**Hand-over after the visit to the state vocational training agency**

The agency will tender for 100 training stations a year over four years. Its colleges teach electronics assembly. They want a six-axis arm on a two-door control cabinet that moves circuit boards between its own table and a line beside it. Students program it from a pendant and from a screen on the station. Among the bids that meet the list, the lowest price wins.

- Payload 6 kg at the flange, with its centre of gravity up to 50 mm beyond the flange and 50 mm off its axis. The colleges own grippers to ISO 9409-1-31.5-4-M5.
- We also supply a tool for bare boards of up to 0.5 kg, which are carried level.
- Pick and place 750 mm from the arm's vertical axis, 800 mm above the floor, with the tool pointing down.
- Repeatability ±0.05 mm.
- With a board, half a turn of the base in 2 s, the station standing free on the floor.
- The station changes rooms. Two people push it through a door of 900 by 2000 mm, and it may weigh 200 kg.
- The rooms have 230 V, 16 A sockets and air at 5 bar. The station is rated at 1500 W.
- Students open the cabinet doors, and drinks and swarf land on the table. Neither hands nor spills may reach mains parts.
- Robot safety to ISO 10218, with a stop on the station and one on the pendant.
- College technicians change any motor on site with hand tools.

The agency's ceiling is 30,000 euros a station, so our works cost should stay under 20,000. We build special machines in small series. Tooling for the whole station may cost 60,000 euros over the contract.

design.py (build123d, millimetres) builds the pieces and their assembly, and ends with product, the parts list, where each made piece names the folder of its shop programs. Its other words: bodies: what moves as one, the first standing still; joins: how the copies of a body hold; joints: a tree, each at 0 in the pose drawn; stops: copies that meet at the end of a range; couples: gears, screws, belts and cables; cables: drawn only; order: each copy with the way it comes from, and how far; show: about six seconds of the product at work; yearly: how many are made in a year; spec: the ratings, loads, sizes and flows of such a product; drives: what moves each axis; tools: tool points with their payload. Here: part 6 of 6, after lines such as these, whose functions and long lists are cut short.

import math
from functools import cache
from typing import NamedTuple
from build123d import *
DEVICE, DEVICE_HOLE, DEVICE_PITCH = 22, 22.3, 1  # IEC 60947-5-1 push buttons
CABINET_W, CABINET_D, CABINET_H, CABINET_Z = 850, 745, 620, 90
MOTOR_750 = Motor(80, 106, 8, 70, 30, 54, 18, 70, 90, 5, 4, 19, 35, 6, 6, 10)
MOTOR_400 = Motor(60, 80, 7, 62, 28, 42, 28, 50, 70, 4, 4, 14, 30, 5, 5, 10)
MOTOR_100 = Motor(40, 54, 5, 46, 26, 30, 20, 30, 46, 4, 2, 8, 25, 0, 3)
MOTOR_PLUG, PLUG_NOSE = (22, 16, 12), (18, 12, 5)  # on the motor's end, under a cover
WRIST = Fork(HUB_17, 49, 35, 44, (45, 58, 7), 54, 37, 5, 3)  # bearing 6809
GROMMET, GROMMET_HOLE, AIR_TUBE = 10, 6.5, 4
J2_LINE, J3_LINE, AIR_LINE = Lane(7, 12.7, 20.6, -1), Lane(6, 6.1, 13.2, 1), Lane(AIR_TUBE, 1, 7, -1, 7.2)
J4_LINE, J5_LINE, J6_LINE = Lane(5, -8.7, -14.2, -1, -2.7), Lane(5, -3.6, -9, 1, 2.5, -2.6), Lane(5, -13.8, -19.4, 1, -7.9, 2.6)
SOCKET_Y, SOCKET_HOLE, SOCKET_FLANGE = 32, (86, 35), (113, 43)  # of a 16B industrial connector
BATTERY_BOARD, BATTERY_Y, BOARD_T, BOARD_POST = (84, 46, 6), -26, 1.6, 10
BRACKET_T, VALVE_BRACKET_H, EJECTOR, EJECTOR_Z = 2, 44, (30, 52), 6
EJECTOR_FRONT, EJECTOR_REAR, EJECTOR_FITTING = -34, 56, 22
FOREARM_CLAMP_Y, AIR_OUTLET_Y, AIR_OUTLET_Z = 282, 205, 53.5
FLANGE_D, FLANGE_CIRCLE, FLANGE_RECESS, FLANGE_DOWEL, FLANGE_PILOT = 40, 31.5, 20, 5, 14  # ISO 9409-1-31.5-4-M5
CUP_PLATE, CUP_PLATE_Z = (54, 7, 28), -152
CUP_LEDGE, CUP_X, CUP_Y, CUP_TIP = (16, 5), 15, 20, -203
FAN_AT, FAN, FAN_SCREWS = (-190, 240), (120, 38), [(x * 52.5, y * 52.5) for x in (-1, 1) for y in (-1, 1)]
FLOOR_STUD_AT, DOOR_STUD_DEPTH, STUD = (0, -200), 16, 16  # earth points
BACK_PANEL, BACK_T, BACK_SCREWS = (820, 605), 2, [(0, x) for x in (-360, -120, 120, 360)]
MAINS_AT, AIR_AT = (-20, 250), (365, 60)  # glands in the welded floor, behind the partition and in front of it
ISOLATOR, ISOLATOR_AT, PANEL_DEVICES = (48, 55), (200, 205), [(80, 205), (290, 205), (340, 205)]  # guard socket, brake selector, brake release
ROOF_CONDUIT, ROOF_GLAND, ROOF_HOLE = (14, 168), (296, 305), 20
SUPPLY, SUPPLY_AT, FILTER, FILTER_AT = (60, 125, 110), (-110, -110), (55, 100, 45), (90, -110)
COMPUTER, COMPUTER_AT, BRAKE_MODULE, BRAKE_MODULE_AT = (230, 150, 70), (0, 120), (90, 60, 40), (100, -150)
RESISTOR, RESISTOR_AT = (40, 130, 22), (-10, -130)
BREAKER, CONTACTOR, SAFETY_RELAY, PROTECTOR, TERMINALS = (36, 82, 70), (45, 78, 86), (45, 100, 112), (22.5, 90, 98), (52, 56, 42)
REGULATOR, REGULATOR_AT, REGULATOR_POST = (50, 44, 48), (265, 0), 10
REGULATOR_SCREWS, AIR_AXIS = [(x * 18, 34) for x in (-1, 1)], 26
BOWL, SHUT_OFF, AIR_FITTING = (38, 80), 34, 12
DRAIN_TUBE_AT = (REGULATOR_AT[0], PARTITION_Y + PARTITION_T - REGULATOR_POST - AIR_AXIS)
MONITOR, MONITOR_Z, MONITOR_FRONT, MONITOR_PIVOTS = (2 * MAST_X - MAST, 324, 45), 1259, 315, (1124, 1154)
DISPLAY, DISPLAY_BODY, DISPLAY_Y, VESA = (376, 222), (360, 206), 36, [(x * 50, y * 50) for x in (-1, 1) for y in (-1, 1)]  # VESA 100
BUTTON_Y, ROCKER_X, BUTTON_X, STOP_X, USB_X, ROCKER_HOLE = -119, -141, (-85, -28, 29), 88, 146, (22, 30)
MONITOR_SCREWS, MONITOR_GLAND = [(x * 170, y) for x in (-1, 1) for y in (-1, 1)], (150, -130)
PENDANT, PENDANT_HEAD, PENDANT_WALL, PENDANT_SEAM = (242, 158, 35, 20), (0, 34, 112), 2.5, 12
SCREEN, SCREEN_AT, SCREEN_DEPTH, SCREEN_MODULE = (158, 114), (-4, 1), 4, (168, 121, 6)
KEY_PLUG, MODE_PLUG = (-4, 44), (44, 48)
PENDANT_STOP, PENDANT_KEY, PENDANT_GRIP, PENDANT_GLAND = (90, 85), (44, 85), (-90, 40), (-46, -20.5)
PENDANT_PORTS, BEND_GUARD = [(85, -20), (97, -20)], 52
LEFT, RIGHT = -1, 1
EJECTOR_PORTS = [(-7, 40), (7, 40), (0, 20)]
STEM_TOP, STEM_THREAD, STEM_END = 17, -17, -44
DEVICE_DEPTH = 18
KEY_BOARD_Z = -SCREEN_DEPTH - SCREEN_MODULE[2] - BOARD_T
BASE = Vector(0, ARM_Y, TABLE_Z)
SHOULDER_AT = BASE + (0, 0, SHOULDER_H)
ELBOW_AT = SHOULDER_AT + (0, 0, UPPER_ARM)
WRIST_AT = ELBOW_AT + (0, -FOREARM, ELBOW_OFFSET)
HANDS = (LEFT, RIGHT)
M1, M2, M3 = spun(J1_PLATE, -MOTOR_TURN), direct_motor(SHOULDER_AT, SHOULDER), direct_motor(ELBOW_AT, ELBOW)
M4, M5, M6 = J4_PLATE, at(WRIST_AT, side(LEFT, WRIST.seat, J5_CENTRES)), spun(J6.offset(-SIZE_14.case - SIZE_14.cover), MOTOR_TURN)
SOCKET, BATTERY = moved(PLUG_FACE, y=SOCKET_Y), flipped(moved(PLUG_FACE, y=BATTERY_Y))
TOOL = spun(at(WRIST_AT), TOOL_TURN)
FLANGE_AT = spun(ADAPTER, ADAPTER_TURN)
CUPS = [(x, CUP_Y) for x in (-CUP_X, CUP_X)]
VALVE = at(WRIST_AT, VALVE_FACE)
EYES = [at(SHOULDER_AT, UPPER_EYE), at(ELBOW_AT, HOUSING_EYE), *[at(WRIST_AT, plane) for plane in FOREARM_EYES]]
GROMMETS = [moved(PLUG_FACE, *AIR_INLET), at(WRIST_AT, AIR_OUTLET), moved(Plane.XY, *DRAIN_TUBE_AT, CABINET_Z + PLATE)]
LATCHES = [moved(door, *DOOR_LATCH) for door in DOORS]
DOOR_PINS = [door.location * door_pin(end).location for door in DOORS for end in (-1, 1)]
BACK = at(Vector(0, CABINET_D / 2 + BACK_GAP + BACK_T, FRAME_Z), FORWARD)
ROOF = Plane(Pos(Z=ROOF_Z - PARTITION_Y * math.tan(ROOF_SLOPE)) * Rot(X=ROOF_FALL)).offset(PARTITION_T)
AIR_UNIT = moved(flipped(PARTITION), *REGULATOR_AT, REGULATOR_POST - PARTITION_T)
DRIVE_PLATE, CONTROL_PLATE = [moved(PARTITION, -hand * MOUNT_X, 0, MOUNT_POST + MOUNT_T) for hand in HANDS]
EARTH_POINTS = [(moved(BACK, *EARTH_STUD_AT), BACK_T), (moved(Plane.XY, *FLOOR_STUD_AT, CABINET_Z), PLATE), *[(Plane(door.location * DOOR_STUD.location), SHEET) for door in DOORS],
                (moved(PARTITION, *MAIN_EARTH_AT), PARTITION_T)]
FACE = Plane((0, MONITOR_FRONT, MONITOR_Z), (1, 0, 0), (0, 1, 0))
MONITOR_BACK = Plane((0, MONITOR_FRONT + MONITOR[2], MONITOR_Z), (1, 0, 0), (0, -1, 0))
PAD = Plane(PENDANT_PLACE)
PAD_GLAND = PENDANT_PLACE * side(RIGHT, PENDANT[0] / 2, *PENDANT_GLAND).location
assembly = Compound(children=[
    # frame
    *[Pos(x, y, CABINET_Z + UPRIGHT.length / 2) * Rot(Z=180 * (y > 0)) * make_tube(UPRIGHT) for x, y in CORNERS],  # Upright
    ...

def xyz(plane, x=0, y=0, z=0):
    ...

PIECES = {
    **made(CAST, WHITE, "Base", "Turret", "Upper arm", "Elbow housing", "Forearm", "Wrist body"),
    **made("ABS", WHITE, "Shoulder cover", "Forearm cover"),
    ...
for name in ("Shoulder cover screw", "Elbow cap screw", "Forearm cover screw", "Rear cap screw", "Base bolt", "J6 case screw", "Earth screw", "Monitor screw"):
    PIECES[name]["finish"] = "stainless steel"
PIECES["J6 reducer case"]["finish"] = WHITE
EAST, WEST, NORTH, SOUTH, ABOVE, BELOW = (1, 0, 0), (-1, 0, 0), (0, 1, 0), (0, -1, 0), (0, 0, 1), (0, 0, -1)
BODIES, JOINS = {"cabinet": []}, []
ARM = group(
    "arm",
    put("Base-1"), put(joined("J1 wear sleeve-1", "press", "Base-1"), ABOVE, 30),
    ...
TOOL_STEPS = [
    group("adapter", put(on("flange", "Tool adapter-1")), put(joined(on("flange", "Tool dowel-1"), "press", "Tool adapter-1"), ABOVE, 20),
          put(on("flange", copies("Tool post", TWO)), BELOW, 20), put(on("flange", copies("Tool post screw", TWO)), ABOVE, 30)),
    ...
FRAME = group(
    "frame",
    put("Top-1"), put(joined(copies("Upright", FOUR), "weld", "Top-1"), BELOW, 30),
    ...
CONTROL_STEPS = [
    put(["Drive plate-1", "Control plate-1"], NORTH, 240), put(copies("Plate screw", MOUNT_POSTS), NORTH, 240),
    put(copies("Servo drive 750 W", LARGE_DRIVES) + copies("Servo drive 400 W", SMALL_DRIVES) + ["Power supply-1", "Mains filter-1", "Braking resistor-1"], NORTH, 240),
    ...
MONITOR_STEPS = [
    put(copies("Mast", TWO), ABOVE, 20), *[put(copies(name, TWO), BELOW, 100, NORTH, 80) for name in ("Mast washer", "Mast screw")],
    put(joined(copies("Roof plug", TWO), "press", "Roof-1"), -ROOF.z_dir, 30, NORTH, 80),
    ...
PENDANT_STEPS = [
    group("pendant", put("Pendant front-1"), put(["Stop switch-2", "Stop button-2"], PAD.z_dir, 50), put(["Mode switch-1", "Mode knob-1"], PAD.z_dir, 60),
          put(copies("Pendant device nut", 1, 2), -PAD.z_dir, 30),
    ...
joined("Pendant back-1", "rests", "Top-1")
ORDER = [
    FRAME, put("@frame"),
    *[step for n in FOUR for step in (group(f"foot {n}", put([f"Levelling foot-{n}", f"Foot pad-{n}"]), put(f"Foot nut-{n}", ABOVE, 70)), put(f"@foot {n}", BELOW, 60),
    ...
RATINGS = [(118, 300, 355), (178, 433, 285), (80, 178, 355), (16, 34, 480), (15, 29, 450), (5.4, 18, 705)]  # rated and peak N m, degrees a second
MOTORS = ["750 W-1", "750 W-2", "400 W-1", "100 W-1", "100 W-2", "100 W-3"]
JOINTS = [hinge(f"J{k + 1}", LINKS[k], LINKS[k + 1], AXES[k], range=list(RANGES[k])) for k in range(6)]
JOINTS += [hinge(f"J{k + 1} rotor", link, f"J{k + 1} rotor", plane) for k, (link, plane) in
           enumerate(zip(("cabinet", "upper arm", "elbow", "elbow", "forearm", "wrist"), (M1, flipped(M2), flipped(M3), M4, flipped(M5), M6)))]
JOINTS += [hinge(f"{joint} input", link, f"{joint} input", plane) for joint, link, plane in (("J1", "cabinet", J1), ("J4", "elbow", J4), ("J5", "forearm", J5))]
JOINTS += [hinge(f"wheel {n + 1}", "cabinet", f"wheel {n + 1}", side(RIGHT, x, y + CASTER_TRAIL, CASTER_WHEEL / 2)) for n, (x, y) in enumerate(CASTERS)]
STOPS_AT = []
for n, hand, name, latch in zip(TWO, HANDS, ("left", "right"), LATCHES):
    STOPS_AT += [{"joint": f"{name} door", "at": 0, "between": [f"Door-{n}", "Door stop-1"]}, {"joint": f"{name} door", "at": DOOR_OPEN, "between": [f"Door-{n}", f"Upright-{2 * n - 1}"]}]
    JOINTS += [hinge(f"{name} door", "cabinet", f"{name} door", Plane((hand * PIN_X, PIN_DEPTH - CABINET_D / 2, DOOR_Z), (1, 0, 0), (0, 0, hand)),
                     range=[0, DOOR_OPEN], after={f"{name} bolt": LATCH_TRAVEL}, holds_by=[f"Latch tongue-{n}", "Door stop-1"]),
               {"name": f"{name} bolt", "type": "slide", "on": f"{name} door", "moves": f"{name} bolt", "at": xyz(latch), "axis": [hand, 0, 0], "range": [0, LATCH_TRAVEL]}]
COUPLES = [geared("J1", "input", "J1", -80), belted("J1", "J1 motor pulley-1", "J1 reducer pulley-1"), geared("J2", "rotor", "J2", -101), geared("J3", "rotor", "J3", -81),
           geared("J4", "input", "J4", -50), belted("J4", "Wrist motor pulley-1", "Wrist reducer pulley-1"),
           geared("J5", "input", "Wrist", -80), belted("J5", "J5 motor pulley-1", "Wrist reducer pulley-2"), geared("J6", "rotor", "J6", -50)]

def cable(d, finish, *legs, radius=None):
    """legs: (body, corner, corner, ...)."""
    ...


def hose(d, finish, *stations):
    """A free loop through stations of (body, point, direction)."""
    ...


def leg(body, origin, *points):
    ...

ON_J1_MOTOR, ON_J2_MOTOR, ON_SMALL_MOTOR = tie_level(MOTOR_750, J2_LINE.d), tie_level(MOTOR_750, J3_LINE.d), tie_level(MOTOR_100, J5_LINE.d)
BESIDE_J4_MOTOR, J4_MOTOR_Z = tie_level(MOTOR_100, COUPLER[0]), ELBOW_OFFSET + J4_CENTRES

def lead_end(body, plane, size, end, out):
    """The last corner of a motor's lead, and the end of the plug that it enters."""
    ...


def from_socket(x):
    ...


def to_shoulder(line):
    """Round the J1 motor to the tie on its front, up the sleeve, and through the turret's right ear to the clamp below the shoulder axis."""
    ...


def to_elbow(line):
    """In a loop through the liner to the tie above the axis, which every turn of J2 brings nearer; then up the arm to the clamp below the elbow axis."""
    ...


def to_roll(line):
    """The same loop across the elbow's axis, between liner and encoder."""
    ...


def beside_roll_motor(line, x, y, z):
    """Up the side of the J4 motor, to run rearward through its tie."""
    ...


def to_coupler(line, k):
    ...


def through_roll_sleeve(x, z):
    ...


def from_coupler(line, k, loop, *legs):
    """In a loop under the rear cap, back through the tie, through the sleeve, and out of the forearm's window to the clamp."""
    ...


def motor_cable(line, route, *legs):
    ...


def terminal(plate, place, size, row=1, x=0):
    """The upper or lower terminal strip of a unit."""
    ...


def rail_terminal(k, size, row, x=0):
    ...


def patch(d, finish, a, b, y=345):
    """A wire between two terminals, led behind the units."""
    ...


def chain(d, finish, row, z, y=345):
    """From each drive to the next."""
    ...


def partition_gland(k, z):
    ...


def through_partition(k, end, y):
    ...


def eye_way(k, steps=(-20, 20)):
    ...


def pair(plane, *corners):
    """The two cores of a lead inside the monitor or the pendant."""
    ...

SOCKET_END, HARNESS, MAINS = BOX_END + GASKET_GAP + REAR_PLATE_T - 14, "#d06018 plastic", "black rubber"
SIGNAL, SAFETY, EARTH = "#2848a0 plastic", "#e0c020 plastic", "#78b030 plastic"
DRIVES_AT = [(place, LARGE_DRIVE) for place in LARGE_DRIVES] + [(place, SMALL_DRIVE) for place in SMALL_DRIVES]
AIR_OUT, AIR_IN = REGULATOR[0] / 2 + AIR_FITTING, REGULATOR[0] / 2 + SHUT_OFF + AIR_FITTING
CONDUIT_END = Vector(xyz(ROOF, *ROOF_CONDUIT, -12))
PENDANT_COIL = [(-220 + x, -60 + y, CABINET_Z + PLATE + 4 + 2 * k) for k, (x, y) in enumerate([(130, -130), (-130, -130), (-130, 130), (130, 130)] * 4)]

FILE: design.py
def drive_terminal(k, row, x=0):
    return terminal(DRIVE_PLATE, *DRIVES_AT[k], row, x)


def computer(row, x):
    return terminal(CONTROL_PLATE, COMPUTER_AT, COMPUTER, row, x)


def supply(row, x=0):
    return terminal(DRIVE_PLATE, SUPPLY_AT, SUPPLY, row, x)


def line_filter(row, x=0):
    return terminal(DRIVE_PLATE, FILTER_AT, FILTER, row, x)


def port(k, out=0):
    return VALVE.offset(EJECTOR_Z).from_local_coords((EJECTOR_PORTS[k][0], EJECTOR_REAR + EJECTOR_FITTING + out, EJECTOR_PORTS[k][1]))


def cup_tube(k, out=0):
    return TOOL.from_local_coords((CUPS[k][0], CUP_Y + 20 + out, CUP_PLATE_Z + STEM_TOP + 8))


def resistor(row):
    return terminal(DRIVE_PLATE, RESISTOR_AT, RESISTOR, row)


def brake_module(row, x=0):
    return terminal(CONTROL_PLATE, BRAKE_MODULE_AT, BRAKE_MODULE, row, x)


def air_unit(x, y=0):
    return Vector(xyz(AIR_UNIT, x, y, AIR_AXIS))


def isolator(x):
    return Vector(xyz(BACK, ISOLATOR_AT[0] + x, ISOLATOR_AT[1], BACK_T + ISOLATOR[1]))


def panel_device(k, x=0):
    return Vector(xyz(BACK, PANEL_DEVICES[k][0] + x, PANEL_DEVICES[k][1], DEVICE_DEPTH))


def from_panel(d, finish, a, y, *corners):
    """A lead from the back panel, with a loop long enough to stand the panel beside the cabinet."""
    return cable(d, finish, ("cabinet", a, (a.X, y, a.Z), (a.X, y, 150), *corners))


def suction_tube(k, hand, *loop):
    """Along the forearm's top, through the eye on its nose, and in a loop to the cup."""
    x = hand * (WRIST.barrel + 5.5)
    return hose(4, "clear", ("forearm", port(k), NORTH), ("forearm", port(k, 17) + (hand * 17, 0, -2), (hand, 0, -0.15)), ("forearm", (x, port(k).Y, port(k).Z - 8), (0, -1, -0.25)),
                ("forearm", WRIST_AT + (x, 10, 57), (0, -1, -0.1)), ("forearm", *eye_way(2 + k, [0]), EYES[2 + k].y_dir * math.copysign(1, -EYES[2 + k].y_dir.Z)),
                *loop, ("flange", cup_tube(k), -TOOL.y_dir))


def stud(k, out=0):
    return Vector(xyz(EARTH_POINTS[k][0], z=STUD + out))


MOTOR_CABLES = [
    cable(7, HARNESS, from_socket(-22), leg("cabinet", BASE, (-58, 120, 90), (-58, 60, 45), (-50, 26, 12)), lead_end("cabinet", M1, MOTOR_750, 1, 28)),
    motor_cable(J2_LINE, to_shoulder(J2_LINE), leg("turret", SHOULDER_AT, (124, 21, -5), (124, 21, 46)), leg("upper arm", SHOULDER_AT, (124, -33, 46), (124, -33, 0)),
                lead_end("upper arm", M2, MOTOR_750, 1, 32)),
    motor_cable(J3_LINE, to_elbow(J3_LINE), leg("upper arm", ELBOW_AT, (111, 18, 2), (111, 18, 40)), leg("elbow", ELBOW_AT, (111, -29, 40), (111, -29, 0)), lead_end("elbow", M3, MOTOR_400, 1, 28)),
    motor_cable(J4_LINE, beside_roll_motor(J4_LINE, BESIDE_J4_MOTOR, -72, J4_MOTOR_Z), lead_end("elbow", M4, MOTOR_100, 1, BESIDE_J4_MOTOR - MOTOR_PLUG[0] / 2)),
    to_coupler(J5_LINE, 1), to_coupler(J6_LINE, 0),
    from_coupler(J5_LINE, 1, 5, lead_end("forearm", M5, MOTOR_100, -1, 7)),
    from_coupler(J6_LINE, 0, 13, leg("forearm", WRIST_AT, (58, 70, -24), (51, -40, -39)),
                 leg("wrist", WRIST_AT, (70, -4, 9), (21, 21, -8), (26, -28, -27), (0, -ON_SMALL_MOTOR, -7), (0, -ON_SMALL_MOTOR, 9), (0, -27, 19)), lead_end("wrist", M6, MOTOR_100, 1, 16))]
AIR_TUBES = [
    cable(8, SIGNAL, ("cabinet", (-560, 560, 4), (-240, 550, 4), (100, 500, 4), (140, 160, 4), (*AIR_AT, 4), (*AIR_AT, 160), air_unit(AIR_IN + 45), air_unit(AIR_IN)), radius=40),
    cable(AIR_TUBE, "clear", ("cabinet", air_unit(-AIR_OUT), air_unit(-REGULATOR_AT[0] - 28), (-28, 96, 620), (-10, 96, 760), *[xyz(GROMMETS[0], z=z) for z in (50, 5, -40)]),
          *to_roll(AIR_LINE), leg("elbow", ELBOW_AT, (10, -40, 66)), *through_roll_sleeve(0, -2.6),
          ("forearm", GROMMETS[1].origin - (0, 0, AIR_OUTLET_Z + 2), (0, GROMMETS[1].origin.Y, port(2).Z), port(2)), radius=16),
    cable(AIR_TUBE, "clear", ("cabinet", air_unit(0, -BOWL[1] - AIR_FITTING), (*DRAIN_TUBE_AT, CABINET_Z - 30))),
    suction_tube(0, LEFT, ("forearm", (-66, -600, 1540), (-0.2, 0.8, -0.5)), ("flange", (-52, -510, 1508), (0.5, 0.8, -0.3)), ("flange", (8, -488, 1478), (0.8, -0.5, -0.4))),
    suction_tube(1, RIGHT, ("forearm", (100, -600, 1539), (0.2, 0.8, -0.55)), ("flange", (88, -505, 1500), (-0.6, 0.7, -0.3)), ("flange", (52, -502, 1476), (-0.7, -0.6, -0.4)))]
STATION_CABLES = [
    hose(28, "#66768a plastic", ("cabinet", xyz(SOCKET, z=92), NORTH), ("cabinet", (12, 222, 796), (0.15, 0, -1)), ("cabinet", (14, 180, 725), (0, -0.6, -1)),
         ("cabinet", xyz(ROOF, *ROOF_CONDUIT, 30), BELOW), ("cabinet", CONDUIT_END, BELOW)),

    *[cable(7, HARNESS, ("cabinet", CONDUIT_END, CONDUIT_END - (0, 0, 35), (CONDUIT_END.X, 350, 560 - 12 * k), (end.X, 350, end.Z), end)) for k in range(6) for end in [drive_terminal(k, -1)]],
    cable(3, "red plastic", ("cabinet", xyz(BATTERY, 0, 16, BOARD_POST + BOARD_T), xyz(BATTERY, 0, 16, 36), xyz(BATTERY, 30, SOCKET_Y - BATTERY_Y, 36), xyz(SOCKET, -30, 0, -14))),
    # mains
    cable(8, MAINS, ("cabinet", (-560, 620, 4), (-260, 600, 4), (-20, 480, 4), (*MAINS_AT, 4), (*MAINS_AT, 140), (340, 255, 140), (340, 280, 520), isolator(-12) - (0, 40, 0), isolator(-12)), radius=28),
    from_panel(6, MAINS, isolator(12), 296, (288, 330, 150), (288, 330, 379), rail_terminal(0, BREAKER, 1)),
    patch(6, MAINS, rail_terminal(0, BREAKER, -1), line_filter(1), 312),
    patch(6, MAINS, line_filter(-1, 6), rail_terminal(1, CONTACTOR, -1), 300),
    patch(6, MAINS, line_filter(-1, -6), supply(-1), 310),
    patch(6, MAINS, rail_terminal(1, CONTACTOR, 1), drive_terminal(0, 1, -5), 340),
    *chain(6, MAINS, 1, 0, 340),
    # DC bus and braking resistor
    *chain(5, MAINS, 1, -12, 335),
    patch(5, MAINS, drive_terminal(0, 1, -5) - (0, 0, 12), resistor(1), 362),
    patch(4, SIGNAL, resistor(-1), rail_terminal(2, SAFETY_RELAY, -1, 8), 284),
    # 24 V
    patch(5, "red plastic", supply(1), rail_terminal(4, PROTECTOR, -1), 322),
    patch(5, "red plastic", rail_terminal(4, PROTECTOR, 1), rail_terminal(3, TERMINALS, 1, -15), 290),
    patch(4, "red plastic", rail_terminal(3, TERMINALS, 1, 15), computer(-1, 50), 270),
    patch(4, "red plastic", rail_terminal(3, TERMINALS, 1, -5), rail_terminal(2, SAFETY_RELAY, 1, 15), 298),
    patch(4, "red plastic", rail_terminal(3, TERMINALS, 1, 5), drive_terminal(0, -1) - (0, 0, 12), 335),
    *chain(4, "red plastic", -1, -12, 335),
    cable(4, "red plastic", ("cabinet", rail_terminal(3, TERMINALS, -1, 5), rail_terminal(3, TERMINALS, -1, 5) + (0, 70, 0), (FAN_AT[0] + 100, FAN_AT[1], 112), (FAN_AT[0] + FAN[0] / 2, FAN_AT[1], 112))),
    # brake release
    patch(4, "red plastic", rail_terminal(3, TERMINALS, -1, -15), rail_terminal(1, CONTACTOR, -1, -14), 276),
    from_panel(4, "red plastic", panel_device(2, 5), 335, (259, 335, 150), (259, 335, 379), rail_terminal(1, CONTACTOR, 1, -14)),
    patch(4, "red plastic", panel_device(2, -5), panel_device(1, 5), 335),
    from_panel(6, "red plastic", panel_device(1, -5), 330, (100, 330, 150), (100, 330, 223), brake_module(-1)),
    *[patch(3, "red plastic", brake_module(1, 6 * k - 15), drive_terminal(k, -1, 8) - (0, 0, 17), 342 + 4 * k) for k in range(6)],
    # stops and data
    from_panel(5, SAFETY, panel_device(0), 330, (212, 320, 150), (212, 320, 298), rail_terminal(2, SAFETY_RELAY, -1, -15)),
    patch(4, SIGNAL, rail_terminal(2, SAFETY_RELAY, -1), rail_terminal(1, CONTACTOR, -1, 14), 292),
    patch(4, SAFETY, rail_terminal(2, SAFETY_RELAY, -1, 15), drive_terminal(0, -1) + (0, 0, 12), 335),
    *chain(4, SAFETY, -1, 12, 335),
    patch(4, SIGNAL, rail_terminal(2, SAFETY_RELAY, 1, 7), computer(-1, 10), 285),
    patch(4, SIGNAL, computer(1, 50), drive_terminal(0, 1) + (0, 0, 12), 335),
    *chain(4, SIGNAL, 1, 12, 335),
    # earth
    cable(3, EARTH, ("cabinet", (*MAINS_AT, 100), (*MAINS_AT, 470), (-20, 191, 470), stud(4, 40), stud(4))),
    cable(3, EARTH, ("cabinet", stud(4), stud(4, 40), (106, 265, 290), (106, 265, 320), rail_terminal(3, TERMINALS, -1, 15))),
    from_panel(3, EARTH, stud(0), 335, (60, 285, 95), (370, 285, 95), (370, 200, 95), (10, 200, 95), stud(4, 30), stud(4)),
    *[cable(3, EARTH, (f"{name} door", stud(2 + k), stud(2 + k, 20)), ("cabinet", (hand * 340, -290, 330), (hand * 330, -250, 98), (hand * 50, FLOOR_STUD_AT[1], 98), stud(1)))
      for k, (hand, name) in enumerate(zip(HANDS, ("left", "right")))],
    # pendant, monitor and vacuum unit
    cable(7, MAINS, ("cabinet", *[(PAD_GLAND * Pos(Z=z)).position for z in (-8, BEND_GUARD, 80)], (-118, -20, 750), (-104, 40, 742), (-66, 110, 740), (-70, 90, 600), (-100, 40, 97), *PENDANT_COIL,
                     (-50, 70, 518)), through_partition(0, rail_terminal(2, SAFETY_RELAY, 1, -15), 310), radius=130),
    patch(4, SIGNAL, partition_gland(0, 10), computer(1, 20), 280),
    cable(8, MAINS, ("cabinet", xyz(MONITOR_BACK, *MONITOR_GLAND, -25), xyz(MONITOR_BACK, *MONITOR_GLAND, -70), (244, 372, 1040), (258, 366, 790), xyz(ROOF, *ROOF_GLAND, 100),
                     xyz(ROOF, *ROOF_GLAND, -50), computer(1, -40) + (0, 50, 0), computer(1, -40)), radius=40),
    cable(4, SIGNAL, ("cabinet", xyz(ROOF, *ROOF_GLAND, -10), (*ROOF_GLAND, 388), rail_terminal(2, SAFETY_RELAY, 1, -5) + (0, 40, 0), rail_terminal(2, SAFETY_RELAY, 1, -5))),
    cable(6, MAINS, ("forearm", VALVE.from_local_coords((EJECTOR[0] / 2, 0, 44)), (50, -453, 1690), (50, -396, 1662)), ("elbow", (30, -280, 1664), *eye_way(1), (45, -70, 1645)),
          ("upper arm", (85, -50, 1570), *eye_way(0)), ("cabinet", (80, 33, 1028), (80, 66, 806), (82, 98, 715), (110, 60, 105), (20, 20, 105), (30, 60, 468)),
          through_partition(1, computer(-1, -40), 275), radius=60)]
MONITOR_ENTRY, PENDANT_ENTRY, UNDER_BOARD = (MONITOR_GLAND[0], -MONITOR_GLAND[1], MONITOR[2] - 8), (PENDANT[0] / 2 - 8, *PENDANT_GLAND), -26
PANEL_PAIRS = [
    *[pair(FACE, MONITOR_ENTRY, (*MONITOR_ENTRY[:2], 30), (x + 16, 128 + 2.2 * k, 30), (x, -BUTTON_Y, 30), (x, -BUTTON_Y, DEVICE_DEPTH if k < 4 else 22))
      for k, x in enumerate((STOP_X, *BUTTON_X[::-1], ROCKER_X))],
    pair(FACE, MONITOR_ENTRY, (USB_X, -BUTTON_Y, DEVICE_DEPTH)),
    pair(FACE, MONITOR_ENTRY, (*MONITOR_ENTRY[:2], 30), (MONITOR_ENTRY[0], DISPLAY_BODY[1] / 2 - DISPLAY_Y, 30)),
    *[pair(PAD, PENDANT_ENTRY, (x, *PENDANT_GLAND), (x, 30, UNDER_BOARD), *corners) for x, *corners in (
        (94, (*PENDANT_STOP, UNDER_BOARD), (*PENDANT_STOP, -DEVICE_DEPTH)),
        (98, (PENDANT_KEY[0] + 6, 66, UNDER_BOARD - 3), (PENDANT_KEY[0] + 6, PENDANT_KEY[1], UNDER_BOARD - 3), (PENDANT_KEY[0] + 6, PENDANT_KEY[1], -DEVICE_DEPTH)),
        (90, (-30, 34, UNDER_BOARD), (PENDANT_GRIP[0] + DEVICE / 2, PENDANT_GRIP[1], UNDER_BOARD + 2)),
        (86, (68, 60, UNDER_BOARD), (68, 73, -18), (68, 73, -7), (68, SCREEN_AT[1] + SCREEN_MODULE[1] / 2, -7)))],
    pair(PAD, (*PENDANT_KEY, -DEVICE_DEPTH), (*PENDANT_KEY, UNDER_BOARD), (*MODE_PLUG, UNDER_BOARD), (*MODE_PLUG, KEY_BOARD_Z - 5.7)),
    pair(PAD, (28, SCREEN_AT[1] + SCREEN_MODULE[1] / 2, -7), (28, 70, -7), (28, 70, -24), (*KEY_PLUG, -24), (*KEY_PLUG, KEY_BOARD_Z - 5.7))]

product = {
    "name": "Six-axis arm on a control cabinet",
    "yearly": 100,
    "pieces": PIECES,
    "bodies": BODIES,
    "joins": JOINS,
    "joints": JOINTS,
    "stops": STOPS_AT,
    "couples": COUPLES,
    # The drives' figures are the arm's own, and need the four floor anchors. Standing free, with 460 N m to spare at rest, the controller holds J1 to J3
    # to 150 deg/s and 450 deg/s2 with the vacuum tool, and to 100 deg/s and 300 deg/s2 with 6 kg; 190 N m then remain against tipping, and the feet need a friction of 0.25.
    "drives": [{"joint": f"J{k + 1}", "by": [f"Stator {size}", f"Rotor {size}"], "rated": rated, "peak": peak, "speed": speed, "brake": True}
               for k, (size, (rated, peak, speed)) in enumerate(zip(MOTORS, RATINGS))],
    "tools": [{"on": "Tool flange-1", "at": xyz(FLANGE_AT), "payload_kg": 6}],
    # Rails:
    #   230 V AC, 16 A: cord, gland in the welded floor, padlockable main switch on the back panel, two-pole breaker, filter, then the 24 V supply and, through the contactor,
    #       the six drives in a chain, all in 1.5 mm2. This gear lies behind the partition, under the roof, and is reached only by unscrewing the back panel.
    #       The cord's earth core ends on the partition's stud, in the welded frame, with more slack than its live cores; leads go on to the back panel, both doors and
    #       the terminal block, and a core of every motor cable to the arm. Every lead of the back panel lets it stand 0.55 m away; its earth lead is the longest, for 0.95 m.
    #   325 V DC: the six drives share their bus, so that one's braking feeds the others. Above 385 V the J1 drive's chopper switches in the resistor, which then takes 3 kW:
    #       a stop of J3 from full speed with 6 kg returns 46 J. The resistor's thermal switch opens the contactor, by the safety relay.
    #   24 V DC, 10 A from the supply, by the circuit protector and the terminal block, one channel each: computer 2 A (set to 4), six brakes 2.4 A (4),
    #       drive logic 1.8 A (3), monitor 0.7 A (2), pendant 0.3 A (1), safety relay and contactor 0.4 A (1), fan 0.25 A (1), valves 0.1 A (1).
    #   3.6 V from the cell on the battery board: keeps the six encoders' turn counts, spliced in at the base's socket. The zero marks restore them.
    # Axes: each drive feeds its motor, switches its brake and reads its encoder by one hybrid cable, in the conduit to the base's connector, and by one lead of the harness from there.
    #   J1, J2: 750 W drives, 17 A peak for 1 s, 0.75 mm2, on the six 40 A contacts. J3 to J6: 400 W drives, set to 9 A for J3 and 3.3 A for the wrist;
    #   their 12 phases and the 12 brake cores take the 10 A contacts, the 24 encoder cores the screened module, the earth cores the frame. EtherCAT chains the drives to the computer.
    # Harness: inside the arm no lead has a jacket or a common screen. It is a bundle of loose, greased, fine-stranded ETFE cores of torsion grade in an open braid, with
    #   each encoder pair in its own spiral screen, so that a joint's turn mostly lays the cores round each other instead of twisting them. Each bundle is drawn as one cable
    #   It is gripped at the tie on the J1 motor, the shoulder's clamp, the J2 motor's tie, the elbow's clamp, the J4 motor's tie and the forearm's clamp, and free between:
    #   310 long across J1, 160 across J2, 245 across J3, 275 across J4 and 335 across J5, each through an acetal sleeve or liner. A lead that has crossed a joint
    #   is gripped again before its plug: J2's and J3's by a clip, J4's and J6's by a tie. At J2 and J3 clamp and tie lie on opposite sides of the axis, so the drawn pose is the longest.
    # Belts: no contact is drawn to change one. J4's comes out through the rear window after its motor, over the parted in-line connectors; the air tube is pulled from the ejector
    #   and drawn back. J1's comes out under the base after its motor, over the socket's modules, which unclip from their frame.
    # Stops: both stop buttons, the enabling switch, the mode switch's two safety contacts and the guard socket (guard switch, and a stop button outside the arm's reach)
    #   each have their own two-channel input of the safety relay. Automatic asks for the guard and ignores the enabling switch; manual asks for the enabling switch, at 250 mm/s.
    #   On a stop the drives ramp down; after 0.5 s the relay drops the contactor and safe torque off, and the brakes close. The two channels are drawn as one pair of cores
    # Brake release: 24 V passes the contactor's second mirror contact, which is closed only with the drives cut, the button on the back panel and the selector beside it.
    #   Each of its six ways has a core to the diode module and a lead from there to one drive's brake terminal, so the brake that is picked opens while the button is held.
    # Inputs and outputs of the computer: the two vacuum valves and the vacuum switch by the outer cable; keys, mode signal and screen by the pendant's cable, 5 m long;
    #   display, power switch and buttons by the monitor's cable. The power switch works at 24 V and starts the computer.
    #   The outer cable slides in its two eyes, and draws the 0.45 m that J1 to J4 can ask from a hanging loop of 0.75 m in the cabinet.
    # Air, 0.5 MPa: hose, gland in the floor, shut-off valve and regulator behind the right door, whose bowl drains through the floor; no air enters the mains compartment.
    #   Then a tube inside the arm with the harness, ejector, and a 4 mm tube to each cup. At 0.8 bar of vacuum the two cups hold 18 N:
    #   with a margin of three, a board of 0.6 kg. The 6 kg are the flange's rating. With the cups' tubes fitted the controller holds J6 to 100 degrees each way.
    "cables": MOTOR_CABLES + AIR_TUBES + STATION_CABLES + [core for cores in PANEL_PAIRS for core in cores],
    "order": ORDER,
    "show": [{"move": {"J1": 90, "J2": 22, "J3": 26, "J5": -48}, "seconds": 1.1}, {"move": {"J2": 48, "J3": 44, "J5": -92}, "seconds": 0.6},
             {"move": {"J2": 15, "J3": 15, "J5": -30}, "seconds": 0.7}, {"move": {"J1": 0, "J2": 5, "J3": 5, "J4": 80, "J5": -35, "J6": 60}, "seconds": 1.1},
             {"move": {"J1": -85, "J2": 25, "J3": 12, "J4": 0, "J5": -37, "J6": 90}, "seconds": 1.1}, {"move": {"J2": 40, "J3": 20, "J5": -60}, "seconds": 0.5},
             {"move": {"J1": 0, "J2": 0, "J3": 0, "J5": 0, "J6": 0}, "seconds": 1.2}],
    # The flows are vacuum: their bar is how far they lie under the room's pressure
    "spec": {"grams": 155000, "volts": 230, "watts": 1500, "mates": [["Tool flange-1", f"PCD {FLANGE_CIRCLE}"]],
             "flows": [{"of": "air", "bar": 0.8, "in": xyz(TOOL, *CUPS[k], CUP_TIP + 1), "out": [round(v, 1) for v in cup_tube(k, -2)], "bore": 1} for k in (0, 1)]},
}
